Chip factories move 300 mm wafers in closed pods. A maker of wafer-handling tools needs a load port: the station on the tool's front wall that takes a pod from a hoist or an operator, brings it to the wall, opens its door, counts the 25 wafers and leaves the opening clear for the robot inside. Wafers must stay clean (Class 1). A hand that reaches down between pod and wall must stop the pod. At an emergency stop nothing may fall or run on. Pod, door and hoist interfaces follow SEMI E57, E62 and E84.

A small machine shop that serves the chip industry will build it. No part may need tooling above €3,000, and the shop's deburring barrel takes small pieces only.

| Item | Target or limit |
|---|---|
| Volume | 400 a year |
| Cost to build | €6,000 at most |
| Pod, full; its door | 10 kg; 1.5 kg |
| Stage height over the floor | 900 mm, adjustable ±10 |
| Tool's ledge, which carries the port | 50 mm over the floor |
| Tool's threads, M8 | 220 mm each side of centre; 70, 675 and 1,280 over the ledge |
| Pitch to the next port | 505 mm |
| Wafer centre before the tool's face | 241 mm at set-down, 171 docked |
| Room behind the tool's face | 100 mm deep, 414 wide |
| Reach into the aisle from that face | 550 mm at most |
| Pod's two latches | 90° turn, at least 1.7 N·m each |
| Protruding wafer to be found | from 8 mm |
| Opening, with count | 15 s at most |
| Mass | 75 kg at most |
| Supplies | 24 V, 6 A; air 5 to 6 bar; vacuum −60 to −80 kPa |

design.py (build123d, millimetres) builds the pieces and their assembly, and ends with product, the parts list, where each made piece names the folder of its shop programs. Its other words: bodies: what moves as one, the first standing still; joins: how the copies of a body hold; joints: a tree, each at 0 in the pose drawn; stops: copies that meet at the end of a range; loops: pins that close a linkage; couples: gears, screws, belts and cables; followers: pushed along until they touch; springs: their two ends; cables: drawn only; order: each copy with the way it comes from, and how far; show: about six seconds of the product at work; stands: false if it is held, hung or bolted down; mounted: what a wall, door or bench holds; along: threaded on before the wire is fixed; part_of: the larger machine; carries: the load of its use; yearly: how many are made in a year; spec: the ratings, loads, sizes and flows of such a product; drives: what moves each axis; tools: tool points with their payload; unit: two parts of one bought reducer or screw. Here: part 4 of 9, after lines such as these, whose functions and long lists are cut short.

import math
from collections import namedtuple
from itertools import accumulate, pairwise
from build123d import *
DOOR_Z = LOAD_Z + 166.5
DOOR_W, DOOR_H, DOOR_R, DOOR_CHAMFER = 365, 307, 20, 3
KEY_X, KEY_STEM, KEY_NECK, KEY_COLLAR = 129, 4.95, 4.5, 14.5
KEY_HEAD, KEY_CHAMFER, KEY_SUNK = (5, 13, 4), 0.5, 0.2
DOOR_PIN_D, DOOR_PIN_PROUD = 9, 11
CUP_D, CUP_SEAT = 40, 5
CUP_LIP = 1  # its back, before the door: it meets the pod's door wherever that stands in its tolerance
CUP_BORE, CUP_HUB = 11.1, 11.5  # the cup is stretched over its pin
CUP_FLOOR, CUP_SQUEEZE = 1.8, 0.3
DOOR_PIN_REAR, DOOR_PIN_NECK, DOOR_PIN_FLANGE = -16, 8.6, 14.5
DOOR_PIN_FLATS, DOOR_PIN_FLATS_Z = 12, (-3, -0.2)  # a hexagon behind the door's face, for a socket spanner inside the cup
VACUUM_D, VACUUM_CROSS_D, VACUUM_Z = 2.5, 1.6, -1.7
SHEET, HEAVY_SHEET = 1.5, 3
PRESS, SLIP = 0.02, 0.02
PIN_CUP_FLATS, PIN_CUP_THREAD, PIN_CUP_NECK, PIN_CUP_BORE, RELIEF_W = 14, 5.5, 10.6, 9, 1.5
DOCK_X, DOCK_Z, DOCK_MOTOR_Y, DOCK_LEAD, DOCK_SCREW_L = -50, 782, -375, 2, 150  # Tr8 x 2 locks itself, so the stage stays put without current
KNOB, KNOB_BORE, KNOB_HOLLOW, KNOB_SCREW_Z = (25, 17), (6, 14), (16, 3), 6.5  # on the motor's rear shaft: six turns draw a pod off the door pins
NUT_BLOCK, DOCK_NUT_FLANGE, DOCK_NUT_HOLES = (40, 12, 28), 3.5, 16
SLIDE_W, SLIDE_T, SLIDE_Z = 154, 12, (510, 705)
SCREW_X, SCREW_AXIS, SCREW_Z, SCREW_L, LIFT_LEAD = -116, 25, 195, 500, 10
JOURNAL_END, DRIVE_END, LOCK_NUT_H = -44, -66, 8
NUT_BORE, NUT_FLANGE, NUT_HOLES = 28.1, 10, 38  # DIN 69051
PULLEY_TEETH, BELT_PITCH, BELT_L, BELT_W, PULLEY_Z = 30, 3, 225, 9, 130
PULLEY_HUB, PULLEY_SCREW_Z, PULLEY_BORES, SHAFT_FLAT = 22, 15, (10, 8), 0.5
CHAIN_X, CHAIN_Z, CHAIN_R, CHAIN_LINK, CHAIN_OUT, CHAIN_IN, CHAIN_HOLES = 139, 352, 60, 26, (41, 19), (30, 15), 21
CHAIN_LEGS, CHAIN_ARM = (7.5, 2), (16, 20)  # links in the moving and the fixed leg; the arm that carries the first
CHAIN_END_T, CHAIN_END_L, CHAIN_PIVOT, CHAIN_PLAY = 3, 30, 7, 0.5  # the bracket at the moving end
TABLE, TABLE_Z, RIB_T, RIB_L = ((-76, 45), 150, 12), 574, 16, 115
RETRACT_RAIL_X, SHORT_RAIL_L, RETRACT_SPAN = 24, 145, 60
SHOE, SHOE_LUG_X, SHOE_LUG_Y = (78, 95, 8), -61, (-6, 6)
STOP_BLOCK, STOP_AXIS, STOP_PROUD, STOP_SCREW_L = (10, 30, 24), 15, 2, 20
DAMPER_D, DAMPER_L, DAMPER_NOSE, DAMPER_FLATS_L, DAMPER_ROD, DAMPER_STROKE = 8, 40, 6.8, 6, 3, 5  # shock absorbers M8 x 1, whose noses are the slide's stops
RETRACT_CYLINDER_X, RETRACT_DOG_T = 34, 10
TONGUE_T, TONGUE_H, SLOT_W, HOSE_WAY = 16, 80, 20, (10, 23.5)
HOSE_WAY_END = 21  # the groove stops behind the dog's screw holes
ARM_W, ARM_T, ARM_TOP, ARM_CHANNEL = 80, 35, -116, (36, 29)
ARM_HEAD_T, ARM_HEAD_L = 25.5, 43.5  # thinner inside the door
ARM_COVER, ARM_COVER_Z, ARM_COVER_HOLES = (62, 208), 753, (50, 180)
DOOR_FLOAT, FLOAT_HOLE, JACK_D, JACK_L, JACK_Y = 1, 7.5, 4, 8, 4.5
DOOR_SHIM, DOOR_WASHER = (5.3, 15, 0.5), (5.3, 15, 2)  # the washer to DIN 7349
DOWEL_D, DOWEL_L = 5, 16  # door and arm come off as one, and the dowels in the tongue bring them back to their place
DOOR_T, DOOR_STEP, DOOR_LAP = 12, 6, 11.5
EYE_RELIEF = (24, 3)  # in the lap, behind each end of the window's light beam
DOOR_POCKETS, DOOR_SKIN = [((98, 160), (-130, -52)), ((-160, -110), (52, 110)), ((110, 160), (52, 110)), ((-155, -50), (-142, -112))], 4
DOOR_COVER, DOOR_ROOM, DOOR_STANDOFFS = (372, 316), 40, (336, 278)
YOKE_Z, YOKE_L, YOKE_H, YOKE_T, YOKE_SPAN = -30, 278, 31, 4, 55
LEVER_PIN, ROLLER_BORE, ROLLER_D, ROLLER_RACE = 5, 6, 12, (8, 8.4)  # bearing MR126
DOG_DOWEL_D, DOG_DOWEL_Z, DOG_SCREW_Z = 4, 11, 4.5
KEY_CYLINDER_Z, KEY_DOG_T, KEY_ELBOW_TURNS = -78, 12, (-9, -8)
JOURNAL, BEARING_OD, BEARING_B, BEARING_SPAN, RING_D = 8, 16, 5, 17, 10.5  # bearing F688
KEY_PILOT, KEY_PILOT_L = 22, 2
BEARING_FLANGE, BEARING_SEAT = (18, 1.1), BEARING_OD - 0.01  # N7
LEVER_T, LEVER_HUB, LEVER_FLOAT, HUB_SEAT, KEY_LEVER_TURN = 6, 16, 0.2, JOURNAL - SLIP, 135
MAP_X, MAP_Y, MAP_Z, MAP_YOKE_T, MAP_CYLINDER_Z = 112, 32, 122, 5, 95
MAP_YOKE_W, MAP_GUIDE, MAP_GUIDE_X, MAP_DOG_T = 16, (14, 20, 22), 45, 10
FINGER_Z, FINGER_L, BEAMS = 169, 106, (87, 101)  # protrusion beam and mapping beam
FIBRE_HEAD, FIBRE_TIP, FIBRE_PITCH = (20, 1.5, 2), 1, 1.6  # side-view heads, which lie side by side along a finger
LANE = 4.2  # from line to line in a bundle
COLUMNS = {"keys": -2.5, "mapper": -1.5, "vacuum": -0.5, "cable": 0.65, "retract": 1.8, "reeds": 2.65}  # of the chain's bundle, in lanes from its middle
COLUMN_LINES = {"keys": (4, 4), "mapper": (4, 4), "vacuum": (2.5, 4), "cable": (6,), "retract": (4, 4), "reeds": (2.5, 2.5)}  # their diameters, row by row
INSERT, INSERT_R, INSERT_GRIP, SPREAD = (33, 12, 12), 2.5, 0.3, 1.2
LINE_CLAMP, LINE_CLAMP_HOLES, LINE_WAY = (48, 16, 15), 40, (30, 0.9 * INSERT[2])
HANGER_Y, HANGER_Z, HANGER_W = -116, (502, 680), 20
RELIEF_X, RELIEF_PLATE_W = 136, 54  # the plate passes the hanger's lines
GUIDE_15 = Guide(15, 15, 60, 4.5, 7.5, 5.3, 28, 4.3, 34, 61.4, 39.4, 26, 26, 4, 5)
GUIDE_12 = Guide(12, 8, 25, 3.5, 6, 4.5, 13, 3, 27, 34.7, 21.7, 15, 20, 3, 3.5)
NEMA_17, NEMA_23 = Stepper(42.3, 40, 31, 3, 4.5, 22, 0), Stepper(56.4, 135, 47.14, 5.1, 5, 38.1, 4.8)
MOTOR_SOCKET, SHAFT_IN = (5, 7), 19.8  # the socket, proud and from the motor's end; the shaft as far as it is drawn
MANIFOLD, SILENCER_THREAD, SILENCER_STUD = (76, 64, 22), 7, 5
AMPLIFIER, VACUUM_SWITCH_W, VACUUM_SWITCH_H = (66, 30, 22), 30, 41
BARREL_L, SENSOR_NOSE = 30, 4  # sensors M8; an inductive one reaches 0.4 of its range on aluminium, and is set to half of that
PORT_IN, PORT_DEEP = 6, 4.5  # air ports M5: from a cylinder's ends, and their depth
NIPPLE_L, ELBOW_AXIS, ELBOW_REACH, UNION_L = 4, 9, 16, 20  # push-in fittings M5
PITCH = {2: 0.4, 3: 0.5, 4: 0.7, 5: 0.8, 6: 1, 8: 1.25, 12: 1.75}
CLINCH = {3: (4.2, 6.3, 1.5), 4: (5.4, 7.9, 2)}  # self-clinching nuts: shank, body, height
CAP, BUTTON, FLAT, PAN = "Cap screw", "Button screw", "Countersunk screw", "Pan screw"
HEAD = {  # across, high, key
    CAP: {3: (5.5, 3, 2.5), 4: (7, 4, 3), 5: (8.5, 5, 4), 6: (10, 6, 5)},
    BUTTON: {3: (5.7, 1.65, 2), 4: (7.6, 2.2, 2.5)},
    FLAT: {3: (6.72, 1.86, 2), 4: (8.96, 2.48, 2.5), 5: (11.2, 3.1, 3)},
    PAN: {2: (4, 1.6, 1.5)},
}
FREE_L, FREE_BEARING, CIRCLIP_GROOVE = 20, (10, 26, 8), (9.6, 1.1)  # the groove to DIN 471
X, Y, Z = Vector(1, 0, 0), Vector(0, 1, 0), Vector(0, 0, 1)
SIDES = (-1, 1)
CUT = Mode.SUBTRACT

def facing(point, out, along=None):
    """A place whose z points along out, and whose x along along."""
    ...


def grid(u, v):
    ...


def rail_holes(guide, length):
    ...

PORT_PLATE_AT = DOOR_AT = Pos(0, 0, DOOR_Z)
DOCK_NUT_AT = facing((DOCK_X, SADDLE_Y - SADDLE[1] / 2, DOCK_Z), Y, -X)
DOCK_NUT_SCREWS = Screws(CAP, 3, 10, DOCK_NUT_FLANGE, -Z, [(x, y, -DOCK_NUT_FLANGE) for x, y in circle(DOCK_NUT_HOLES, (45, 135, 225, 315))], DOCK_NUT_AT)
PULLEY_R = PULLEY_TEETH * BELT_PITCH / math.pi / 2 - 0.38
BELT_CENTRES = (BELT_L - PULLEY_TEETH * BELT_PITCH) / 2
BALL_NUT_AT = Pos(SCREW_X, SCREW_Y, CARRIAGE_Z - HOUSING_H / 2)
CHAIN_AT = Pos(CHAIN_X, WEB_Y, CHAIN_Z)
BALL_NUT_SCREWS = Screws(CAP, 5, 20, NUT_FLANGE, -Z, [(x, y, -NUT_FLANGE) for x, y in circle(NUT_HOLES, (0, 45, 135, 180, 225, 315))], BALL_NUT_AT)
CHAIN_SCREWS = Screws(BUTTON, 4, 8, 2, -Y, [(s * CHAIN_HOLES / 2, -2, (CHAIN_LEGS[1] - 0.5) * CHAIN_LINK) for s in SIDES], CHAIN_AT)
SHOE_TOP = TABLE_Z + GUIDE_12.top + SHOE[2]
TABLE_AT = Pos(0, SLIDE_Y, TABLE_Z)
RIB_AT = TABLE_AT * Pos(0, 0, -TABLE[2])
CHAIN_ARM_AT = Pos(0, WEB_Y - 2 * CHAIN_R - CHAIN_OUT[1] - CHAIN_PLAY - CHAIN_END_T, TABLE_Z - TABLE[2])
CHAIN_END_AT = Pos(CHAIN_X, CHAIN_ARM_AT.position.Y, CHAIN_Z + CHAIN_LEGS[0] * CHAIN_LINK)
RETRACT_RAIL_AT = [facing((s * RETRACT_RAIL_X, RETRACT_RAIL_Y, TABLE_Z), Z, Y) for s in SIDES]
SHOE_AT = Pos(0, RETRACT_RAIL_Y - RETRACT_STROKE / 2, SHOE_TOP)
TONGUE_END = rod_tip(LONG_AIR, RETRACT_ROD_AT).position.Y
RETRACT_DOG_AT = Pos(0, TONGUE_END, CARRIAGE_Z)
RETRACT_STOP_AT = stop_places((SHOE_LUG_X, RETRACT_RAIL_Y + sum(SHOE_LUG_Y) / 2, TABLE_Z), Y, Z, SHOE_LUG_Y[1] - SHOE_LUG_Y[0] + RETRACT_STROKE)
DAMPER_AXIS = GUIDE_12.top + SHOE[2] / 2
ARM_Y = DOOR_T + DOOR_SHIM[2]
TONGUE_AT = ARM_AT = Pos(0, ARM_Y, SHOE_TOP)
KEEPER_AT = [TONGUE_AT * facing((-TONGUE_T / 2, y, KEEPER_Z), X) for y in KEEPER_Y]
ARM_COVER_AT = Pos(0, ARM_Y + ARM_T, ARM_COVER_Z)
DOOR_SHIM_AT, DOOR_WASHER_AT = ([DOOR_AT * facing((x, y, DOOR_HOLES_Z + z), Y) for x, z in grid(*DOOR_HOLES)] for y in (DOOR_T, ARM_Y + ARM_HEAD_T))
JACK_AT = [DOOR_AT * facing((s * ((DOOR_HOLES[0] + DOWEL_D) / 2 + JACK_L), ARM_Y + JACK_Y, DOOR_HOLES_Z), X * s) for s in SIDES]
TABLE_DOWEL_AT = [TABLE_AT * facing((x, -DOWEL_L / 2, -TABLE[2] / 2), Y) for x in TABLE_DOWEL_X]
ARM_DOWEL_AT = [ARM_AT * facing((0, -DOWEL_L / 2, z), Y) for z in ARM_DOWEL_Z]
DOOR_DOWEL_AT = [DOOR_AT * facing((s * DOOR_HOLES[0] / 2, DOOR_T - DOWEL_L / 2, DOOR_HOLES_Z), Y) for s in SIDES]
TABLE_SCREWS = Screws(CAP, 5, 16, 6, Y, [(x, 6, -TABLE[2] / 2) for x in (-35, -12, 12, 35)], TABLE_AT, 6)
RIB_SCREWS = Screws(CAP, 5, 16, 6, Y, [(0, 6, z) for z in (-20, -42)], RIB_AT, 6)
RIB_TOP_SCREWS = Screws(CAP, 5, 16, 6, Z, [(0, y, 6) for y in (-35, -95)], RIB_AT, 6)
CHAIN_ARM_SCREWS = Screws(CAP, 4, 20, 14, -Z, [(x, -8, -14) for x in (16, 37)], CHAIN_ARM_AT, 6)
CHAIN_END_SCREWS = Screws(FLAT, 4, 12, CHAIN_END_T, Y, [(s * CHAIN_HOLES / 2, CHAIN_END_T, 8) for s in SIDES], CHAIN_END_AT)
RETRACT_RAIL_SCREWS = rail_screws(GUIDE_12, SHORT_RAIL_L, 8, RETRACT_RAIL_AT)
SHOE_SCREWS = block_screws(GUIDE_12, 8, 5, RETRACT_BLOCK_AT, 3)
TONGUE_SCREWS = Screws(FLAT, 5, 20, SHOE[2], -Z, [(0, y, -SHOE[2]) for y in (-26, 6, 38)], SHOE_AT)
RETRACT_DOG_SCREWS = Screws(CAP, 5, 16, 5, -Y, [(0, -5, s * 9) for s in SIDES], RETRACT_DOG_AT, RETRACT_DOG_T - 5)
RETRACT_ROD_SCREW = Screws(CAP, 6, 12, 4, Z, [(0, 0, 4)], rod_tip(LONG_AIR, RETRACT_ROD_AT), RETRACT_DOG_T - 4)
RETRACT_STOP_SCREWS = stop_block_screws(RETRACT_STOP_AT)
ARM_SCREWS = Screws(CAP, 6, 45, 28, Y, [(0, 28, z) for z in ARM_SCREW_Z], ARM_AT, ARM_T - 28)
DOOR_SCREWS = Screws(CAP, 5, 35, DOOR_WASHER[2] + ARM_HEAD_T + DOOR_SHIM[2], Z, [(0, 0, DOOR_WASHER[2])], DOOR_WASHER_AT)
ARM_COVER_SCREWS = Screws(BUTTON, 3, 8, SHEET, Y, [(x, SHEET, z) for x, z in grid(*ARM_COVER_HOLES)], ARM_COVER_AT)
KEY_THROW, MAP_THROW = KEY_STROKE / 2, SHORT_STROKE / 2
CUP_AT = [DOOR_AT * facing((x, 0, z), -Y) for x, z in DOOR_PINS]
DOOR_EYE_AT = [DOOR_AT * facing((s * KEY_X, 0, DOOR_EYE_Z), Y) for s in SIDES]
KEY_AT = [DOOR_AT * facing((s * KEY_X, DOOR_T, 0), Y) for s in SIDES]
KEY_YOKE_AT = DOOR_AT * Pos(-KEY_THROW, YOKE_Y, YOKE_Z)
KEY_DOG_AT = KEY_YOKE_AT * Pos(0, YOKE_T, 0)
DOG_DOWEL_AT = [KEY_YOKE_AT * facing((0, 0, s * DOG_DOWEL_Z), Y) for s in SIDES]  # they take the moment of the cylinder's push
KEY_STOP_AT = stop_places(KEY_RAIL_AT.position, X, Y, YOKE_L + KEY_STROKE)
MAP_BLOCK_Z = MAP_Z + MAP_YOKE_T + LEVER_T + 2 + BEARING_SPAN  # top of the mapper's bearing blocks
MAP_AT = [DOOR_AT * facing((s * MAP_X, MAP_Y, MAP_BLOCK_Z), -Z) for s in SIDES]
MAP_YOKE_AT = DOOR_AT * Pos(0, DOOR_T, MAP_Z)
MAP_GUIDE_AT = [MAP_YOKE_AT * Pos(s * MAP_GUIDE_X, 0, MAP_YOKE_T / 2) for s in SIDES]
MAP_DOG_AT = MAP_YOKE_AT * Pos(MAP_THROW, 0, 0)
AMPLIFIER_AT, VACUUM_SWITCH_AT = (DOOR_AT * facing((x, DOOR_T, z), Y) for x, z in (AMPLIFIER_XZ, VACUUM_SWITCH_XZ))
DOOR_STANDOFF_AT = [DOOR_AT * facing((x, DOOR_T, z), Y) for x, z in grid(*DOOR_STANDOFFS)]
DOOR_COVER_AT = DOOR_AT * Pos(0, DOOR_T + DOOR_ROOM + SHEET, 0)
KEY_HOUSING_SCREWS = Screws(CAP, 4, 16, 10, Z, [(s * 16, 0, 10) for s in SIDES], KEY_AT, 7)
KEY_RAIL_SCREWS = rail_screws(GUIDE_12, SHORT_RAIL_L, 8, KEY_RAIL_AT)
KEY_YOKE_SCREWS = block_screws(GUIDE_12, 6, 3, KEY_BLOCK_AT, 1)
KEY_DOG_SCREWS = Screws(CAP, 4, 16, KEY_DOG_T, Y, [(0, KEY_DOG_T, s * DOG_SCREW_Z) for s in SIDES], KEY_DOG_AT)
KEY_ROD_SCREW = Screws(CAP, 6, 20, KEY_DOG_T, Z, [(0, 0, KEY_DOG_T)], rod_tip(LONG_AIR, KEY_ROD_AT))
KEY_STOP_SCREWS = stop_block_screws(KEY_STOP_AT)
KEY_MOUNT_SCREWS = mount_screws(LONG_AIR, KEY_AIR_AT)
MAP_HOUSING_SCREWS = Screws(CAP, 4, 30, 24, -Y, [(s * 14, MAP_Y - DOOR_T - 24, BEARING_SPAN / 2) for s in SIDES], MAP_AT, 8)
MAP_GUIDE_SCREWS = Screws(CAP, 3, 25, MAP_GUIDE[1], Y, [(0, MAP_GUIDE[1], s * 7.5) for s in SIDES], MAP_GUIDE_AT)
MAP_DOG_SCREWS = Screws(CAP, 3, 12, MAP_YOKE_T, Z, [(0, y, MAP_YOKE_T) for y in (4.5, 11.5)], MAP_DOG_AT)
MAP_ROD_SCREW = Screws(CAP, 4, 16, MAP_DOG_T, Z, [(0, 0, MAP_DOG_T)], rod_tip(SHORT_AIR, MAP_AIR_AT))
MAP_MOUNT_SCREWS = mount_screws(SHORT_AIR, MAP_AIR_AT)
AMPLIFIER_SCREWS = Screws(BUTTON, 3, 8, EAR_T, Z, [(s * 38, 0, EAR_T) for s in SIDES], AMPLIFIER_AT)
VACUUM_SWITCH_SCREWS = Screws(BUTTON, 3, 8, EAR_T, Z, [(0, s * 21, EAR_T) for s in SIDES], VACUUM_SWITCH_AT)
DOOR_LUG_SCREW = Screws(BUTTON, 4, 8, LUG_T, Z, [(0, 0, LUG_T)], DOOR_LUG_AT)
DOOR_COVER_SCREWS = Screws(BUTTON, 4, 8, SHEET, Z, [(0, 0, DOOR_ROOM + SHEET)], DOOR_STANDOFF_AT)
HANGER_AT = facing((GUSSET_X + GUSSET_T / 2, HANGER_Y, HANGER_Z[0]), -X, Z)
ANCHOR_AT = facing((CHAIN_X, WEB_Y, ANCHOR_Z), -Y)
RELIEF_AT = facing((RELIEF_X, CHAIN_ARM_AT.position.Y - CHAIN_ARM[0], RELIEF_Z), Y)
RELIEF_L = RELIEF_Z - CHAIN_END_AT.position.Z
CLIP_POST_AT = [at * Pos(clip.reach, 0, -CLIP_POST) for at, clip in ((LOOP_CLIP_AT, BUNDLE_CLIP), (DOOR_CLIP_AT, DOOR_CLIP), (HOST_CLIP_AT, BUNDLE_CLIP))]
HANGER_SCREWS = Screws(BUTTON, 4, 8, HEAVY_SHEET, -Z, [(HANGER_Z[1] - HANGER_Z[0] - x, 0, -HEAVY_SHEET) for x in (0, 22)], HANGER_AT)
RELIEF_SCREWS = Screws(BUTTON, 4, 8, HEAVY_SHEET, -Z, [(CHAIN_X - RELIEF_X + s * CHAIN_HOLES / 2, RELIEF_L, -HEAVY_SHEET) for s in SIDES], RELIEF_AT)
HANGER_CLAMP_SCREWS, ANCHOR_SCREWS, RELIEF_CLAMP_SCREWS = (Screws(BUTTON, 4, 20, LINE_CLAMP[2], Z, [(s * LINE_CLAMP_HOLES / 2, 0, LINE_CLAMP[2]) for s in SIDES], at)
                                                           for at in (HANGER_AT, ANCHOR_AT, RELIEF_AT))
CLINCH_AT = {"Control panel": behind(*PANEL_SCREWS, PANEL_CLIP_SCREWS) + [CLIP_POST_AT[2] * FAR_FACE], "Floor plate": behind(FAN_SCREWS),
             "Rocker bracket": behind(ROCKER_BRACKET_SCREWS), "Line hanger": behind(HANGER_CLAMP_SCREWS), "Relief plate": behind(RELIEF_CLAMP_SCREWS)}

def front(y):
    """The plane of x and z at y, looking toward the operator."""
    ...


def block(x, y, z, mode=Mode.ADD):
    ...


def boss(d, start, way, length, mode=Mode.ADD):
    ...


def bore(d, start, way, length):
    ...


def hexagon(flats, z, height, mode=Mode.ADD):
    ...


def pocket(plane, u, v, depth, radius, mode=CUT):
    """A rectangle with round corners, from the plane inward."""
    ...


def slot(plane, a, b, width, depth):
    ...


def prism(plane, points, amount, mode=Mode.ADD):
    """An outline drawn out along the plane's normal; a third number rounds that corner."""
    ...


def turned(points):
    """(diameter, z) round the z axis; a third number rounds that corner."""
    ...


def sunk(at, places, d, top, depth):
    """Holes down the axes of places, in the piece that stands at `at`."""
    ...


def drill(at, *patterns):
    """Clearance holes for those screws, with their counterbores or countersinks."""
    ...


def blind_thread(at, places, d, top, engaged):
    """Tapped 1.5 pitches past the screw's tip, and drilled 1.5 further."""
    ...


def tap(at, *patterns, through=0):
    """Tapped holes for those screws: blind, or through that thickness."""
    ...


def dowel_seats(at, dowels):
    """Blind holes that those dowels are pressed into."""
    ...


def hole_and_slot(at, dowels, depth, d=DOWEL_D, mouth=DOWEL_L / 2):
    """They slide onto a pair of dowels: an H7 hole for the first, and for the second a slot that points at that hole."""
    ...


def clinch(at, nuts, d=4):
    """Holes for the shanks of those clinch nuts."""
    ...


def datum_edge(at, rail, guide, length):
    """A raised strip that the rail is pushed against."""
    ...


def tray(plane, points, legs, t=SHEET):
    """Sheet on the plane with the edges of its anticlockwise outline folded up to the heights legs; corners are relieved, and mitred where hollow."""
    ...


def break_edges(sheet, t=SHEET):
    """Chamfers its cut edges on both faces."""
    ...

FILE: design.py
def make_retract_table():
    with BuildPart() as table:
        block(TABLE[0], (-TABLE[1], 0), (-TABLE[2], 0))
        datum_edge(TABLE_AT, RETRACT_RAIL_AT[0], GUIDE_12, SHORT_RAIL_L - 10)
        drill(TABLE_AT, RIB_TOP_SCREWS)
        dowel_seats(TABLE_AT, TABLE_DOWEL_AT)
        tap(TABLE_AT, TABLE_SCREWS, RETRACT_RAIL_SCREWS, RETRACT_STOP_SCREWS, CHAIN_ARM_SCREWS)
    return table.part


def make_table_rib():
    low = SLIDE_Z[0] - TABLE_Z + TABLE[2]
    with BuildPart() as rib:
        prism(Plane.YZ.offset(-RIB_T / 2), [(0, 0), (-RIB_L, 0), (-RIB_L, -14), (-22, low), (0, low)], RIB_T)
        tap(RIB_AT, RIB_SCREWS, RIB_TOP_SCREWS)
    return rib.part


def make_chain_arm():
    with BuildPart() as arm:
        block((RIB_T / 2 + 1, CHAIN_X + LINE_CLAMP[0] / 2), (-CHAIN_ARM[0], 0), (-CHAIN_ARM[1], 0))
        tap(CHAIN_ARM_AT, RELIEF_SCREWS, CHAIN_END_SCREWS, through=CHAIN_ARM[0])
        drill(CHAIN_ARM_AT, CHAIN_ARM_SCREWS)
    return arm.part


def make_retract_shoe():
    side, end, tip = SHOE[0] / 2, SHOE[1] / 2, SHOE_LUG_X - 6
    with BuildPart() as shoe:
        lug = [(-side, SHOE_LUG_Y[1], 6.5), (tip, SHOE_LUG_Y[1], 2), (tip, SHOE_LUG_Y[0], 2), (-side, SHOE_LUG_Y[0], 6.5)]  # meets the shock absorbers
        prism(Plane.XY, [(-side, -end), (side, -end), (side, end), (-side, end), *lug], -SHOE[2])
        drill(SHOE_AT, SHOE_SCREWS, TONGUE_SCREWS)
    return shoe.part


def make_stop_block():
    with BuildPart() as stop:
        block(STOP_BLOCK[0], STOP_BLOCK[1], (0, STOP_BLOCK[2]))
        bore(5, (-STOP_BLOCK[0] / 2, 0, STOP_AXIS), X, STOP_BLOCK[0])  # M5
        drill(KEY_STOP_AT[0], KEY_STOP_SCREWS)
    return stop.part


def make_damper_block():
    with BuildPart() as holder:
        block(STOP_BLOCK[0], STOP_BLOCK[1], (0, STOP_BLOCK[2]))
        bore(DAMPER_D, (-STOP_BLOCK[0] / 2, 0, DAMPER_AXIS), X, STOP_BLOCK[0])  # M8 x 1
        drill(RETRACT_STOP_AT[0], RETRACT_STOP_SCREWS)
    return holder.part


def make_tongue():
    with BuildPart() as tongue:
        block(TONGUE_T, (TONGUE_END - ARM_Y, 0), (0, TONGUE_H))
        slot(Plane.XY.offset(TONGUE_H), (0, 0), (0, TONGUE_END - ARM_Y + HOSE_WAY_END), *HOSE_WAY)
        sunk(TONGUE_AT, KEEPER_AT, 3 - PRESS, TONGUE_T, TONGUE_T)
        dowel_seats(TONGUE_AT, ARM_DOWEL_AT)
        tap(TONGUE_AT, TONGUE_SCREWS, RETRACT_DOG_SCREWS, ARM_SCREWS)
    return tongue.part


def make_retract_dog():
    with BuildPart() as dog:
        pocket(front(-RETRACT_DOG_T), (-TONGUE_T / 2, RETRACT_CYLINDER_X + 12), 32, RETRACT_DOG_T, 3, Mode.ADD)
        drill(RETRACT_DOG_AT, RETRACT_DOG_SCREWS, RETRACT_ROD_SCREW)
    return dog.part


def make_door_arm():
    top, floor = DOOR_Z + ARM_TOP - SHOE_TOP, TONGUE_H - HOSE_WAY[1] - 1
    with BuildPart() as arm:
        prism(front(ARM_T), [(-20, 0), (20, 0), (ARM_W / 2, 55), (ARM_W / 2, top), (-ARM_W / 2, top), (-ARM_W / 2, 55)], ARM_T)
        pocket(front(ARM_T - ARM_CHANNEL[1]), ARM_CHANNEL[0], (floor, top + 10), ARM_T, 8)
        slot(front(0), (0, floor + 12), (0, floor + 52), 16, ARM_T)
        block(ARM_W, (ARM_HEAD_T, ARM_T), (top - ARM_HEAD_L, top), CUT)
        hole_and_slot(ARM_AT, ARM_DOWEL_AT, DOWEL_L / 2 + 2)
        sunk(ARM_AT, DOOR_WASHER_AT, FLOAT_HOLE, 0, ARM_HEAD_T)
        sunk(ARM_AT, DOOR_DOWEL_AT, FLOAT_HOLE, DOWEL_L + 2.5, DOWEL_L)
        sunk(ARM_AT, JACK_AT, JACK_D, 1, JACK_L + 1)  # M4
        drill(ARM_AT, ARM_SCREWS)
        tap(ARM_AT, ARM_COVER_SCREWS)
    return arm.part


def make_arm_cover():
    with BuildPart() as cover:
        pocket(front(0), *ARM_COVER, SHEET, 3, Mode.ADD)
        drill(ARM_COVER_AT, ARM_COVER_SCREWS)
    return cover.part

# ---- Door
def make_port_door():
    with BuildPart() as door:
        pocket(front(0), DOOR_W, DOOR_H, DOOR_STEP, DOOR_R, Mode.ADD)
        chamfer(door.faces().sort_by(Axis.Y)[0].edges(), DOOR_CHAMFER)
        pocket(front(DOOR_STEP), DOOR_W + 2 * DOOR_LAP, DOOR_H + 2 * DOOR_LAP, DOOR_T - DOOR_STEP, 8, Mode.ADD)  # laps the window behind a swept gap
        for s in SIDES:
            pocket(front(DOOR_STEP), EYE_RELIEF[0], (s * (DOOR_H / 2 + 0.5), s * (DOOR_H / 2 + 2 * DOOR_LAP)), EYE_RELIEF[1], 6)
        for x, z in DOOR_POCKETS:
            pocket(front(DOOR_SKIN), x, z, DOOR_T, 8)  # lightening
        sunk(DOOR_AT, CUP_AT, CUP_D + 2, 0, CUP_SEAT)
        sunk(DOOR_AT, CUP_AT, 10, 0, DOOR_T)  # M10 x 1
        sunk(DOOR_AT, DOOR_EYE_AT, 8, DOOR_T, DOOR_T)  # M8 x 1
        sunk(DOOR_AT, KEY_AT, KEY_COLLAR + 0.5, 0, DOOR_T)
        sunk(DOOR_AT, KEY_AT, KEY_PILOT, 0, KEY_PILOT_L + 0.5)
        blind_thread(DOOR_AT, DOOR_STANDOFF_AT + CLIP_POST_AT[1:2], 4, 0, 6)
        dowel_seats(DOOR_AT, DOOR_DOWEL_AT)
        tap(DOOR_AT, DOOR_SCREWS, KEY_HOUSING_SCREWS, KEY_RAIL_SCREWS, KEY_MOUNT_SCREWS, KEY_STOP_SCREWS, DOOR_LUG_SCREW)
        tap(DOOR_AT, MAP_HOUSING_SCREWS, MAP_GUIDE_SCREWS, MAP_MOUNT_SCREWS, AMPLIFIER_SCREWS, VACUUM_SWITCH_SCREWS)
    return door.part


def make_door_cover(deburred=True):
    deep, (wide, high) = DOOR_ROOM + SHEET, DOOR_COVER
    with BuildPart() as cover:
        tray(front(0), [(-wide / 2, -high / 2), (wide / 2, -high / 2), (wide / 2, high / 2), (-wide / 2, high / 2)], [deep - 0.5] * 4)
        block(ARM_W + 2 * (DOOR_FLOAT + 1), (-deep, ARM_HEAD_T + DOOR_WASHER[2] + 1 - deep), (-high / 2, SHEET - high / 2), CUT)
        for s in SIDES:
            slot(Plane.XY.offset(high / 2), (s * (MAP_X + 3), MAP_Y - DOOR_T - deep), (s * (MAP_X + 3), -deep), RING_D + 7.5, SHEET)  # mapper shaft and fibres
        # The vacuum switch is read and set here
        pocket(Plane(DOOR_COVER_AT.inverse() * VACUUM_SWITCH_AT).offset(deep), VACUUM_SWITCH_W + 1, VACUUM_SWITCH_W + 1, SHEET, 1.5)
        drill(DOOR_COVER_AT, DOOR_COVER_SCREWS)
        if deburred:
            break_edges(cover)
    return cover.part


def make_suction_cup():
    with BuildPart() as cup:
        # The pin squeezes its floor
        turned([(CUP_BORE, -CUP_SEAT), (30, -CUP_SEAT), (CUP_D, CUP_LIP), (CUP_D, CUP_LIP + 0.5), (CUP_D - 2, CUP_LIP + 0.5),
                (28, CUP_FLOOR - CUP_SEAT), (CUP_BORE, CUP_FLOOR - CUP_SEAT)])
    return cup.part


def make_door_pin():
    """M10 x 1; its shoulder seats on the door, and its flange holds the cup."""
    rear, neck, seat, (low, high) = DOOR_PIN_REAR, -CUP_SEAT - RELIEF_W, CUP_FLOOR - CUP_SQUEEZE - CUP_SEAT, DOOR_PIN_FLATS_Z
    with BuildPart() as pin:
        turned([(0, rear), (DOOR_PIN_NECK, rear), (10, rear + 0.7), (10, neck), (DOOR_PIN_NECK, neck),
                (DOOR_PIN_NECK, -CUP_SEAT), (CUP_HUB, -CUP_SEAT), (CUP_HUB, seat),
                (DOOR_PIN_FLANGE, seat), (DOOR_PIN_FLANGE, low), (DOOR_PIN_D, low), (DOOR_PIN_D, DOOR_PIN_PROUD, 3), (0, DOOR_PIN_PROUD)])
        hexagon(DOOR_PIN_FLATS, low, high - low)
        blind_thread(Location(), [facing((0, 0, rear), -Z)], 5, 0, NIPPLE_L)
        bore(VACUUM_D, (0, 0, rear), Z, -rear)
        bore(VACUUM_CROSS_D, (0, -DOOR_PIN_FLATS / 2, VACUUM_Z), Y, DOOR_PIN_FLATS)
    return pin.part


def pin_hole(turn, z):
    """For the cross pin of a hub that is turned by so many degrees."""
    way = Y.rotate(Axis.Z, turn)
    bore(3 - PRESS, Vector(0, 0, z) - way * LEVER_HUB, way, 2 * LEVER_HUB)


def journal(end):
    """From a shaft's shoulder on: one seat for the bearings and the lever."""
    return [(RING_D, 0), (HUB_SEAT, 0), (HUB_SEAT, end - 0.5), (HUB_SEAT - 1, end), (0, end)]


def make_latch_key():
    end, neck = BEARING_SPAN + LEVER_T + 2, -DOOR_T - KEY_NECK
    with BuildPart() as key:
        block(KEY_HEAD[0], KEY_HEAD[1], (neck - KEY_HEAD[2], neck))
        fillet(key.edges().filter_by(Axis.Z), 1.5)
        chamfer(key.faces().sort_by(Axis.Z)[0].edges(), KEY_CHAMFER)
        turned([(0, neck), (KEY_STEM, neck), (KEY_STEM, KEY_SUNK - DOOR_T), (KEY_COLLAR, KEY_SUNK - DOOR_T), (KEY_COLLAR, -1), (RING_D, -1), *journal(end)])
        pin_hole(KEY_LEVER_TURN, BEARING_SPAN + 1 + LEVER_T / 2)
    return key.part


def bearing_seats():
    """One bore for both bearings, whose flanges are let in."""
    bore(BEARING_SEAT, (0, 0, 0), Z, BEARING_SPAN)
    for z in (0, BEARING_SPAN - BEARING_FLANGE[1]):
        bore(BEARING_FLANGE[0] + 0.5, (0, 0, z), Z, BEARING_FLANGE[1])


def make_key_housing():
    with BuildPart() as housing:
        block(44, 24, (0, BEARING_SPAN))
        boss(KEY_PILOT - 0.05, (0, 0, 0), -Z, KEY_PILOT_L)  # centres the key in the door
        bore(BEARING_FLANGE[0] + 0.5, (0, 0, 0), -Z, KEY_PILOT_L)
        bearing_seats()
        drill(KEY_AT[0], KEY_HOUSING_SCREWS)
    return housing.part


def hub_corners(outline):
    return outline.vertices().filter_by_position(Axis.X, 1, LEVER_HUB / 2 - 0.5)


def lever(throw, pin):
    """Swings 45 degrees to each side while its pin moves by twice the throw."""
    reach = math.hypot(throw, throw)
    with BuildPart() as arm:
        with BuildSketch(Plane.XY.offset(1)) as outline:
            Circle(LEVER_HUB / 2)
            SlotCenterPoint((reach / 2, 0), (reach, 0), 2 * pin)
            fillet(hub_corners(outline), 4.5)
        extrude(amount=LEVER_T)
        boss(RING_D, (0, 0, LEVER_FLOAT), Z, 1 - LEVER_FLOAT)
        bore(JOURNAL, (0, 0, 0), Z, LEVER_T + 1)
        bore(pin - PRESS, (reach, 0, 0), Z, LEVER_T + 1)
        pin_hole(0, 1 + LEVER_T / 2)
    return arm.part


def make_key_lever():
    return lever(KEY_THROW, LEVER_PIN)


def make_lever_pin():
    """Pressed into its lever up to the shoulder; its head keeps the roller on."""
    head, seat, shoulder, tip = ROLLER_RACE[0], ROLLER_BORE - SLIP, YOKE_T + 1, YOKE_T + 1 + LEVER_T
    with BuildPart() as pin:
        turned([(0, -1), (head, -1), (head, 0), (seat, 0), (seat, shoulder), (LEVER_PIN, shoulder), (LEVER_PIN, tip - 0.5), (LEVER_PIN - 0.6, tip), (0, tip)])
    return pin.part


def key_yoke_blank():
    with BuildPart() as blank:
        pocket(front(0), YOKE_L, YOKE_H, YOKE_T, 3, Mode.ADD)
    return blank.part


def make_key_yoke():
    blank = key_yoke_blank()
    with BuildPart() as yoke:
        add(blank)
        for s in SIDES:
            slot(front(0), (s * KEY_X, 0.5 - KEY_THROW - YOKE_Z), (s * KEY_X, 1 - 1.5 * KEY_THROW - YOKE_Z), ROLLER_D + 0.1, YOKE_T)
        hole_and_slot(KEY_YOKE_AT, DOG_DOWEL_AT, YOKE_T, DOG_DOWEL_D, mouth=0)
        drill(KEY_YOKE_AT, KEY_YOKE_SCREWS)
        tap(KEY_YOKE_AT, KEY_DOG_SCREWS, through=YOKE_T)
    return yoke.part


def make_key_dog():
    low = KEY_CYLINDER_Z - YOKE_Z - 9
    with BuildPart() as dog:
        prism(Plane.YZ.offset(-KEY_DOG_T / 2), [(0, YOKE_H / 2), (0, -20, 3), (-6, -20), (-6, low), (KEY_DOG_T, low), (KEY_DOG_T, YOKE_H / 2)], KEY_DOG_T)
        sunk(KEY_DOG_AT, DOG_DOWEL_AT, DOG_DOWEL_D - PRESS, YOKE_T + KEY_DOG_T, KEY_DOG_T)
        drill(KEY_DOG_AT, KEY_DOG_SCREWS, KEY_ROD_SCREW)
    return dog.part


def make_mapper_housing():
    with BuildPart() as housing:
        block(40, (-12, MAP_Y - DOOR_T), (0, BEARING_SPAN))
        bearing_seats()
        drill(MAP_AT[0], MAP_HOUSING_SCREWS)
    return housing.part


def make_mapper_shaft():
    seat, end = MAP_BLOCK_Z - FINGER_Z, BEARING_SPAN + LEVER_T + 1
    with BuildPart() as shaft:
        turned([(0, seat - LEVER_T), (HUB_SEAT - 1, seat - LEVER_T), (HUB_SEAT, seat - LEVER_T + 0.5), (HUB_SEAT, seat), (RING_D, seat), *journal(end)])
        pin_hole(0, BEARING_SPAN + 1 + LEVER_T / 2)
    return shaft.part


def make_mapper_crank():
    return lever(MAP_THROW, 4)


def make_mapper_finger():
    with BuildPart() as finger:
        with BuildSketch() as outline:
            Circle(LEVER_HUB / 2)
            with Locations((FINGER_L / 2, 0)):
                RectangleRounded(FINGER_L, 8, 2)
            fillet(hub_corners(outline), 4.5)
        extrude(amount=LEVER_T)
        bore(JOURNAL, (0, 0, 0), Z, LEVER_T)
        bore(3, (0, 0, LEVER_T / 2), -X, LEVER_HUB)  # M3 set screw: the beam is aimed here
        for x in BEAMS:
            block((x - 1.5, x + 1.5), 8, (LEVER_T - FIBRE_HEAD[2], LEVER_T), CUT)  # a beam leaves here
        slot(Plane.XY.offset(LEVER_T), (11, 0), (BEAMS[1] + FIBRE_TIP, 0), FIBRE_PITCH + FIBRE_HEAD[1], FIBRE_HEAD[2])  # heads and fibres lie here
    return finger.part


def make_mapper_yoke():
    left, right, axis = MAP_THROW - MAP_X, MAP_THROW + MAP_X, MAP_Y - DOOR_T
    with BuildPart() as yoke:
        prism(Plane.XY, [(left - 9, 0.2, 2), (right + 9, 0.2, 2), (right + 9, 39.5, 2), (right - 9, 39.5, 2),
                         (right - 20, MAP_YOKE_W, 5), (left - 9, MAP_YOKE_W, 2)], MAP_YOKE_T)
        for s, x in zip(SIDES, (left, right)):
            slot(Plane.XY.offset(MAP_YOKE_T), (x, axis + s * (MAP_THROW - 1.5)), (x, axis + s * 14.5), 4.1, MAP_YOKE_T)
        drill(MAP_YOKE_AT, MAP_DOG_SCREWS)
    return yoke.part


def make_yoke_guide():
    with BuildPart() as guide:
        block(MAP_GUIDE[0], (0, MAP_GUIDE[1]), MAP_GUIDE[2])
        block(MAP_GUIDE[0], (0, MAP_YOKE_W + 0.2), MAP_YOKE_T + 0.4, CUT)
        drill(MAP_GUIDE_AT[0], MAP_GUIDE_SCREWS)
    return guide.part


def make_mapper_dog():
    with BuildPart() as dog:
        block(MAP_DOG_T, (1, 22), (MAP_CYLINDER_Z - MAP_Z - 7, 0))
        drill(MAP_DOG_AT, MAP_ROD_SCREW)
        tap(MAP_DOG_AT, MAP_DOG_SCREWS)
    return dog.part


# ---- Holders of the lines
def make_line_clamp():
    with BuildPart() as bridge:
        block(LINE_CLAMP[0], LINE_CLAMP[1], (0, LINE_CLAMP[2]))
        block(LINE_WAY[0], LINE_CLAMP[1], (0, LINE_WAY[1]), CUT)
        pocket(Plane.XY.offset(LINE_WAY[1]), *INSERT[:2], LINE_WAY[1], INSERT_R)  # keeps the insert from being drawn out
        drill(ANCHOR_AT, ANCHOR_SCREWS)
    return bridge.part


def make_line_insert():
    # Each hole is slit to the nearest face with a knife, to lay its line in; the slits aren't drawn
    with BuildPart() as insert:
        pocket(Plane.XY.offset(INSERT[2] / 2), *INSERT, INSERT_R, Mode.ADD)
        for name, lines in COLUMN_LINES.items():
            for row, d in enumerate(lines):
                x, z = (SPREAD * LANE * lanes for lanes in (COLUMNS[name], row - (len(lines) - 1) / 2))
                bore(d - INSERT_GRIP, (x, -INSERT[1] / 2, z), Y, INSERT[1])
    return insert.part


def make_line_hanger():
    with BuildPart() as hanger:
        pocket(Plane.XY, (-LINE_CLAMP_HOLES / 2 - 8, HANGER_Z[1] - HANGER_Z[0] + 8), HANGER_W, HEAVY_SHEET, 3, Mode.ADD)
        drill(HANGER_AT, HANGER_SCREWS)
        clinch(HANGER_AT, CLINCH_AT["Line hanger"])
    return hanger.part


def make_relief_plate():
    with BuildPart() as plate:
        pocket(Plane.XY, RELIEF_PLATE_W, (-LINE_CLAMP[1] / 2, RELIEF_L + 7), HEAVY_SHEET, 3, Mode.ADD)
        drill(RELIEF_AT, RELIEF_SCREWS)
        clinch(RELIEF_AT, CLINCH_AT["Relief plate"])
    return plate.part


def make_p_clip(clip):
    t = clip.band
    r, b = (clip.d + t) / 2, 1 + t / 2  # to the middle of the band: the loop, the upper leg's bend
    axis, upper = r + t / 2, 1.5 * t + 0.2
    fall = math.degrees(math.asin((axis - upper - b) / (r + b)))
    x = (r + b) * math.cos(math.radians(fall))
    with BuildPart() as band:
        with BuildLine(Plane.XZ) as path:
            Line((clip.end, t / 2), (0, t / 2))
            CenterArc((0, axis), r, -90, -270 - fall)
            CenterArc((x, upper + b), b, 180 - fall, 90 + fall)
            Line((x, upper), (clip.end, upper))
        with BuildSketch(Plane((clip.end, 0, t / 2), x_dir=Y, z_dir=-X)):
            Rectangle(clip.width, t)
        sweep(path=path.line)
        bore(4.4, (clip.reach, 0, 0), Z, 3 * t)
        fillet(band.edges().filter_by(Axis.Z).group_by(Axis.X)[-1], 0.4 * clip.width)
    return band.part


# ---- Bought: fasteners and bearings
def make_screw(kind, d, length):
    across, high, key = HEAD[kind][d]
    head = {CAP: [(d, 0), (across, 0), (across, 0.9 * high), (0.9 * across, high), (0, high)],
            BUTTON: [(d, 0), (across, 0), (across, high, 0.85 * high), (0, high)],
            PAN: [(d, 0), (across, 0), (across, high, 0.5 * high), (0, high)],
            FLAT: [(d, -high), (across, 0), (0, 0)]}[kind]
    with BuildPart() as screw:
        turned([(0, -length), (0.8 * d, -length), (d, 0.1 * d - length), *head])
        hexagon(key, head[-1][1], -0.6 * high, CUT)
    return screw.part


def make_set_screw(d, length):
    with BuildPart() as screw:
        turned([(0, -length), (0.7 * d, -length), (d, 0.15 * d - length), (d, 0), (0, 0)])
        hexagon(d / 2, 0, -d / 2, CUT)
    return screw.part


def make_bolt(d, length, flats, high):
    with BuildPart() as bolt:
        hexagon(flats, 0, high)
        turned([(0, -length), (0.8 * d, -length), (d, 0.1 * d - length), (d, 0), (0, 0)])
    return bolt.part


def make_nut(d, flats, high):
    with BuildPart() as nut:
        hexagon(flats, 0, high)
        bore(d, (0, 0, 0), Z, high)
    return nut.part


def make_lock_nut():
    with BuildPart() as nut:
        hexagon(8, 0, 4.7)
        turned([(0, 4.7), (7.5, 4.7), (6.4, 6.2), (0, 6.2)])
        bore(5, (0, 0, 0), Z, 6.2)
    return nut.part


def make_clinch_nut(d):
    shank, body, high = CLINCH[d]
    with BuildPart() as nut:
        turned([(d, -0.9), (shank, -0.9), (shank, 0), (body, 0), (body, high), (d, high)])
    return nut.part


def make_circlip():
    inner = CIRCLIP_GROOVE[0] / 2
    with BuildPart() as ring:
        with BuildSketch():
            with Locations((0, 0.4)):
                Circle(inner + 1.4)
            Rectangle(8.4, inner + 3.3, align=(Align.CENTER, Align.MAX))  # lugs
            Circle(inner + 3.3, mode=Mode.INTERSECT)
            Circle(inner, mode=CUT)
            Rectangle(2.4, 2 * inner, align=(Align.CENTER, Align.MAX), mode=CUT)
            with Locations(*((s * 2.7, -6) for s in SIDES)):
                Circle(0.75, mode=CUT)
        extrude(amount=1)
    return ring.part


def make_dowel(d, length):
    with BuildPart() as pin:
        boss(d, (0, 0, 0), Z, length)
        chamfer(pin.edges().filter_by(GeomType.CIRCLE), d / 10)
    return pin.part


def make_standoff(d, flats, length):
    with BuildPart() as standoff:
        hexagon(flats, 0, length)
        boss(d, (0, 0, 0), -Z, 6)
        bore(d, (0, 0, length), -Z, 2 * d + 1)
    return standoff.part


def make_ring(inside, outside, length):
    with BuildPart() as ring:
        boss(outside, (0, 0, 0), Z, length)
        bore(inside, (0, 0, 0), Z, length)
    return ring.part


def make_bearing_outer_ring():
    with BuildPart() as ring:
        boss(BEARING_OD, (0, 0, 0), Z, BEARING_B)
        boss(BEARING_FLANGE[0], (0, 0, 0), Z, BEARING_FLANGE[1])
        bore(11, (0, 0, 0), Z, BEARING_B)
    return ring.part


def make_flanged_bush():
    with BuildPart() as bush:
        turned([(6.04, -5), (8, -5), (8, 0), (12, 0), (12, 1), (6.04, 1)])
    return bush.part


# ---- Bought: guides and drives
def rail_section(guide, length, play, mode):
    w, n, h = guide.width / 2 + play, 0.4 * guide.width + play, guide.height
    half = [(w, -play), (w, 0.45 * h), (n, 0.58 * h), (n, 0.68 * h), (w, 0.8 * h), (w, h + play)]
    prism(Plane.YZ.offset(-length / 2), half + [(-y, z) for y, z in half[::-1]], length, mode)


def make_rail(guide, length):
    with BuildPart() as rail:
        rail_section(guide, length, 0, Mode.ADD)
        with Locations(*((x, 0, guide.height) for x in rail_holes(guide, length))):
            CounterBoreHole(guide.hole / 2, guide.head / 2, guide.sink)
    return rail.part


def grease_nipple(start, way):
    for d, offset, length in ((7, 0, 2), (4, 2, 1.5), (5.5, 3.5, 2)):
        boss(d, Vector(start) + way * offset, way, length)


def make_guide_block(guide):
    with BuildPart() as carriage:
        block(guide.steel_l, guide.block_w, (guide.gap, guide.top))
        block(guide.block_l, guide.block_w - 1, (guide.gap, guide.top - 0.5))  # end caps with wipers
        rail_section(guide, guide.block_l, 0.15, CUT)
        for x, y in grid(guide.along, guide.across):
            bore(guide.thread, (x, y, guide.top), -Z, guide.deep)
        if guide is GUIDE_15:
            grease_nipple((-guide.block_l / 2, 0, guide.top - 8), -X)
    return carriage.part


def make_cylinder_body(air, tapped=True):
    with BuildPart() as body:
        pocket(Plane.XY.offset(air.length), air.side, air.side, air.length, air.side / 10, Mode.ADD)
        for wide, lip in ((5.1, 0), (6.4, 1)):
            with Locations((0, 0, air.length / 2)), PolarLocations(air.side / 2 - lip, 3, angular_range=270):
                Box(4.4 - lip, wide, air.length, align=(Align.MAX, Align.CENTER, Align.CENTER), mode=CUT)  # T-grooves for reed switches
        for x, y in grid(air.holes, air.holes):
            if tapped:
                bore(air.thread, (x, y, 0), Z, 2 * air.thread)
            bore(air.thread - PITCH[air.thread] + 0.1, (x, y, 0), Z, air.length)  # for through screws of the next size down
        for z in (PORT_IN, air.length - PORT_IN):
            bore(5, (0, -air.side / 2, z), Y, PORT_DEEP)
        bore(air.rod + 0.2, (0, 0, 2 * PORT_IN), Z, air.length)
    return body.part


def make_cylinder_rod(air):
    tip = air.length + air.nose
    with BuildPart() as rod:
        boss(air.rod, (0, 0, tip), -Z, tip - 2 * PORT_IN - 0.5)
        for s in SIDES:
            block((s * (air.rod - 1) / 2, s * air.rod), air.rod, (air.length + 1, tip), CUT)
        bore(air.rod_thread, (0, 0, tip), -Z, air.deep)
    return rod.part


def make_shock_absorber():
    end = -DAMPER_L
    with BuildPart() as body:
        turned([(0, end), (DAMPER_NOSE, end), (DAMPER_NOSE, end + DAMPER_FLATS_L), (DAMPER_D, end + DAMPER_FLATS_L), (DAMPER_D, -0.6), (DAMPER_NOSE, 0), (0, 0)])
        for s in SIDES:
            block(DAMPER_D, (s * 2.75, s * DAMPER_D), (end, end + DAMPER_FLATS_L - 1), CUT)  # spanner flats
        bore(DAMPER_ROD + 0.1, (0, 0, 0), -Z, 3 * DAMPER_STROKE + 0.5)
    return body.part


def make_shock_absorber_rod():
    with BuildPart() as rod:
        boss(DAMPER_ROD, (0, 0, DAMPER_STROKE), -Z, 3 * DAMPER_STROKE)
        chamfer(rod.edges().group_by(Axis.Z)[-1], 0.3)
    return rod.part


def make_reed_switch():
    with BuildPart() as switch:
        block(5, (-4, 0), 18)
        block(6.2, (-4, -1), 18)
        bore(3, (0, 0, 5), -Y, 4)  # M3: its set screw lifts it against the groove's lips
    return switch.part


def make_elbow(needles=()):
    with BuildPart() as elbow:
        boss(5, (0, 0, 0), -Z, NIPPLE_L)
        hexagon(8, 0, 3)
        boss(8, (0, 0, 3), Z, 12)
        boss(9, (ELBOW_REACH, 0, ELBOW_AXIS), -X, ELBOW_REACH + 4.5)
        for x in needles:
            boss(7.5, (x, 0, ELBOW_AXIS), Z, 7)
            boss(5, (x, 0, ELBOW_AXIS), Z, 12)
        bore(2.5, (0, 0, -NIPPLE_L), Z, NIPPLE_L + ELBOW_AXIS)
        bore(4, (ELBOW_REACH, 0, ELBOW_AXIS), -X, ELBOW_REACH + 2)
    return elbow.part


def make_throttle_union():
    with BuildPart() as union:
        boss(5, (0, 0, 0), -Z, NIPPLE_L)
        hexagon(9, 0, 3)
        boss(8.5, (0, 0, 0), Z, UNION_L)
        boss(5, (0, 0, 7), X, 11)  # needle
        bore(2.5, (0, 0, -NIPPLE_L), Z, UNION_L)
        bore(4, (0, 0, UNION_L), -Z, 10)
    return union.part


def make_silencer():
    with BuildPart() as silencer:
        boss(SILENCER_THREAD, (0, 0, 0), -Z, SILENCER_STUD)
        hexagon(10, 0, 3)
        turned([(0, 3), (9.5, 3), (8.5, 20, 2), (0, 20)])
        bore(4, (0, 0, -SILENCER_STUD), Z, 22)
    return silencer.part


def make_stepper(motor):
    proud, from_end = MOTOR_SOCKET
    with BuildPart() as case:
        block(motor.side, motor.side, (-motor.length, 0))
        chamfer(case.edges().filter_by(Axis.Z), 4)
        boss(motor.pilot, (0, 0, 0), Z, 2)
        bore(8.2, (0, 0, 2), -Z, SHAFT_IN + 2.2)
        if motor is NEMA_17:
            bore(KNOB_BORE[0] + 0.2, (0, 0, 0), -Z, motor.length)  # rear shaft
        for x, y in grid(motor.holes, motor.holes):
            bore(motor.hole, (x, y, 0), -Z, motor.deep)
        if motor.relief:
            corner = (motor.holes / 2 - motor.relief, motor.side)
            for a, b in grid(2, 2):
                pocket(Plane.XY.offset(-motor.deep), [a * u for u in corner], [b * u for u in corner], motor.length, motor.relief)
        with Locations((-motor.side / 2, 0, from_end - motor.length)):
            Box(2 * proud, 16, 8)  # socket
    return case.part


def make_dock_screw():
    shaft, end = KNOB_BORE[0], -NEMA_17.length - KNOB_BORE[1]
    with BuildPart() as screw:
        turned([(0, end), (shaft, end), (shaft, -SHAFT_IN), (8, -SHAFT_IN), (8, DOCK_SCREW_L - 0.8), (6.4, DOCK_SCREW_L), (0, DOCK_SCREW_L)])
        set_screw_flat(shaft, (end, end + 10))
    return screw.part


def make_dock_knob():
    d, high = KNOB
    with BuildPart() as knob:
        boss(d, (0, 0, 0), Z, high)
        chamfer(knob.edges().group_by(Axis.Z)[-1], 0.6)
        with BuildSketch(Plane.XY.offset(1.5)), PolarLocations(d / 2, 60, 3):
            Rectangle(0.5, 0.5, rotation=45)
        extrude(amount=high - 4, mode=CUT)  # knurl
        bore(KNOB_HOLLOW[0], (0, 0, 0), Z, KNOB_HOLLOW[1])
        bore(KNOB_BORE[0] + 0.06, (0, 0, 0), Z, KNOB_BORE[1])
        bore(3, (0, 0, KNOB_SCREW_Z), X, d)  # M3
    return knob.part


def make_dock_nut():
    with BuildPart() as nut:
        turned([(8.1, -5), (10.2, -5), (10.2, -DOCK_NUT_FLANGE), (22, -DOCK_NUT_FLANGE), (22, 0), (10.2, 0), (10.2, 10), (8.1, 10)])
        drill(DOCK_NUT_AT, DOCK_NUT_SCREWS)
    return nut.part


def set_screw_flat(d, z):
    block((d / 2 - SHAFT_FLAT, d), d, z, CUT)


def make_lift_motor_shaft():
    with BuildPart() as shaft:
        boss(8, (0, 0, -SHAFT_IN), Z, SHAFT_IN + 25)
        set_screw_flat(PULLEY_BORES[1], (8, 25))
    return shaft.part


def make_ball_screw():
    with BuildPart() as screw:
        turned([(0, DRIVE_END), (10, DRIVE_END), (10, JOURNAL_END), (12, JOURNAL_END), (12, 0),
                (16, 0), (16, SCREW_L), (10, SCREW_L), (10, SCREW_L + 11), (0, SCREW_L + 11)])
        with Locations((0, 0, SCREW_L + FREE_BEARING[2] + CIRCLIP_GROOVE[1] / 2)):
            Cylinder(FREE_BEARING[0] / 2, CIRCLIP_GROOVE[1], mode=CUT)
            Cylinder(CIRCLIP_GROOVE[0] / 2, CIRCLIP_GROOVE[1])
        set_screw_flat(PULLEY_BORES[0], (DRIVE_END, JOURNAL_END - 2))
    return screw.part


def make_ball_nut():
    with BuildPart() as nut:
        turned([(16.4, -NUT_FLANGE), (48, -NUT_FLANGE), (48, 0), (28, 0), (28, 46), (26, 47), (16.4, 47)])
        block(50, 40, 100, Mode.INTERSECT)
        grease_nipple((0, -20, -5), -Y)
        drill(BALL_NUT_AT, BALL_NUT_SCREWS)
    return nut.part


def make_pulley(shaft):
    with BuildPart() as pulley:
        turned([(shaft, 0), (33, 0), (33, 1), (2 * PULLEY_R, 1), (2 * PULLEY_R, 11), (33, 11), (33, 12), (PULLEY_HUB, 12), (PULLEY_HUB, 18), (shaft, 18)])
        with Locations((0, 0, 6)), PolarLocations(PULLEY_R - 0.3, PULLEY_TEETH):
            Cylinder(0.95, 10, mode=CUT)
        bore(4, (0, 0, PULLEY_SCREW_Z), X, PULLEY_HUB / 2)
    return pulley.part


def make_belt():
    with BuildPart() as belt:
        with BuildSketch(Plane.XY.offset(1.5)):
            SlotCenterPoint((0, -BELT_CENTRES / 2), (0, 0), 2 * PULLEY_R + 2.4)
            SlotCenterPoint((0, -BELT_CENTRES / 2), (0, 0), 2 * PULLEY_R, mode=CUT)
        extrude(amount=BELT_W)
        with Locations((0, -BELT_CENTRES / 2, 1.5 + BELT_W / 2)), GridLocations(2 * PULLEY_R - 0.6, BELT_PITCH, 2, 18):
            Cylinder(0.85, BELT_W)  # teeth on the free runs only
    return belt.part


def make_drag_chain():
    middle, bar, end = -CHAIN_R - CHAIN_OUT[1] / 2, CHAIN_LINK / 2, CHAIN_LEGS[1] * CHAIN_LINK
    bend = round(math.pi * CHAIN_R / CHAIN_LINK)
    links = [Pos(0, middle + s * CHAIN_R, (k + 0.5) * CHAIN_LINK) * Rot(90 - 90 * s, 0, 0)
             for s, count in zip(SIDES, CHAIN_LEGS) for k in range(math.ceil(count) - 1)]
    links += [Pos(0, middle, 0) * Rot(-180 * (k + 0.5) / bend, 0, 0) * Pos(0, CHAIN_R, 0) for k in range(bend)]
    with BuildPart() as chain:
        for (wide, high), mode in ((CHAIN_OUT, Mode.ADD), (CHAIN_IN, CUT)):
            with BuildSketch(Plane.YZ):
                with Locations((middle, 0)):
                    Circle(CHAIN_R + high / 2)
                    Circle(CHAIN_R - high / 2, mode=CUT)
                    Rectangle(4 * CHAIN_R, 2 * CHAIN_R, align=(Align.CENTER, Align.MIN), mode=CUT)
                for s, count in zip(SIDES, CHAIN_LEGS):
                    with Locations((middle + s * CHAIN_R, 0)):
                        Rectangle(high, count * CHAIN_LINK, align=(Align.CENTER, Align.MIN))
            extrude(amount=wide / 2, both=True, mode=mode)
        with Locations(*links):
            Box(CHAIN_IN[0], 2 * CHAIN_OUT[1], CHAIN_LINK - bar, mode=CUT)  # open between the cross bars
            with GridLocations(CHAIN_OUT[0], 0, 2, 1):
                Box(2, 2 * CHAIN_OUT[1], 1, mode=CUT)  # seams of the side plates
                with Locations((0, 0, 7)):
                    Cylinder(3, 2, rotation=(0, 90, 0), mode=CUT)  # pivots
        block(CHAIN_IN[0], (-CHAIN_OUT[1], -2), (end - 1.5 * bar, end), CUT)  # the end bracket is open
        drill(CHAIN_AT, CHAIN_SCREWS)
    return chain.part

def make_chain_bracket():
    """The studs of the chain's last link snap into its cheeks; they aren't drawn."""
    inside, high = CHAIN_OUT[0] + 2 * CHAIN_PLAY, CHAIN_END_T + CHAIN_PLAY + CHAIN_OUT[1]
    wide = inside + 2 * CHAIN_END_T
    with BuildPart() as bracket:
        block(wide, (0, high), CHAIN_END_L)
        fillet(bracket.edges().filter_by(Axis.X).group_by(Axis.Y)[-1], 6)
        block(inside, (CHAIN_END_T, high), CHAIN_END_L, CUT)
        bore(6, (-wide / 2, high - CHAIN_OUT[1] / 2, -CHAIN_PIVOT), X, wide)
        drill(CHAIN_END_AT, CHAIN_END_SCREWS)
    return bracket.part


# ---- Bought: sensors and controls
def make_barrel_sensor(nut_at, nose=0):
    with BuildPart() as sensor:
        boss(6.5, (0, 0, 0), Z, BARREL_L)
        boss(8, (0, 0, nose), Z, BARREL_L - nose)
        hexagon(13, nut_at, 3)  # its lock nut, in one with it
    return sensor.part
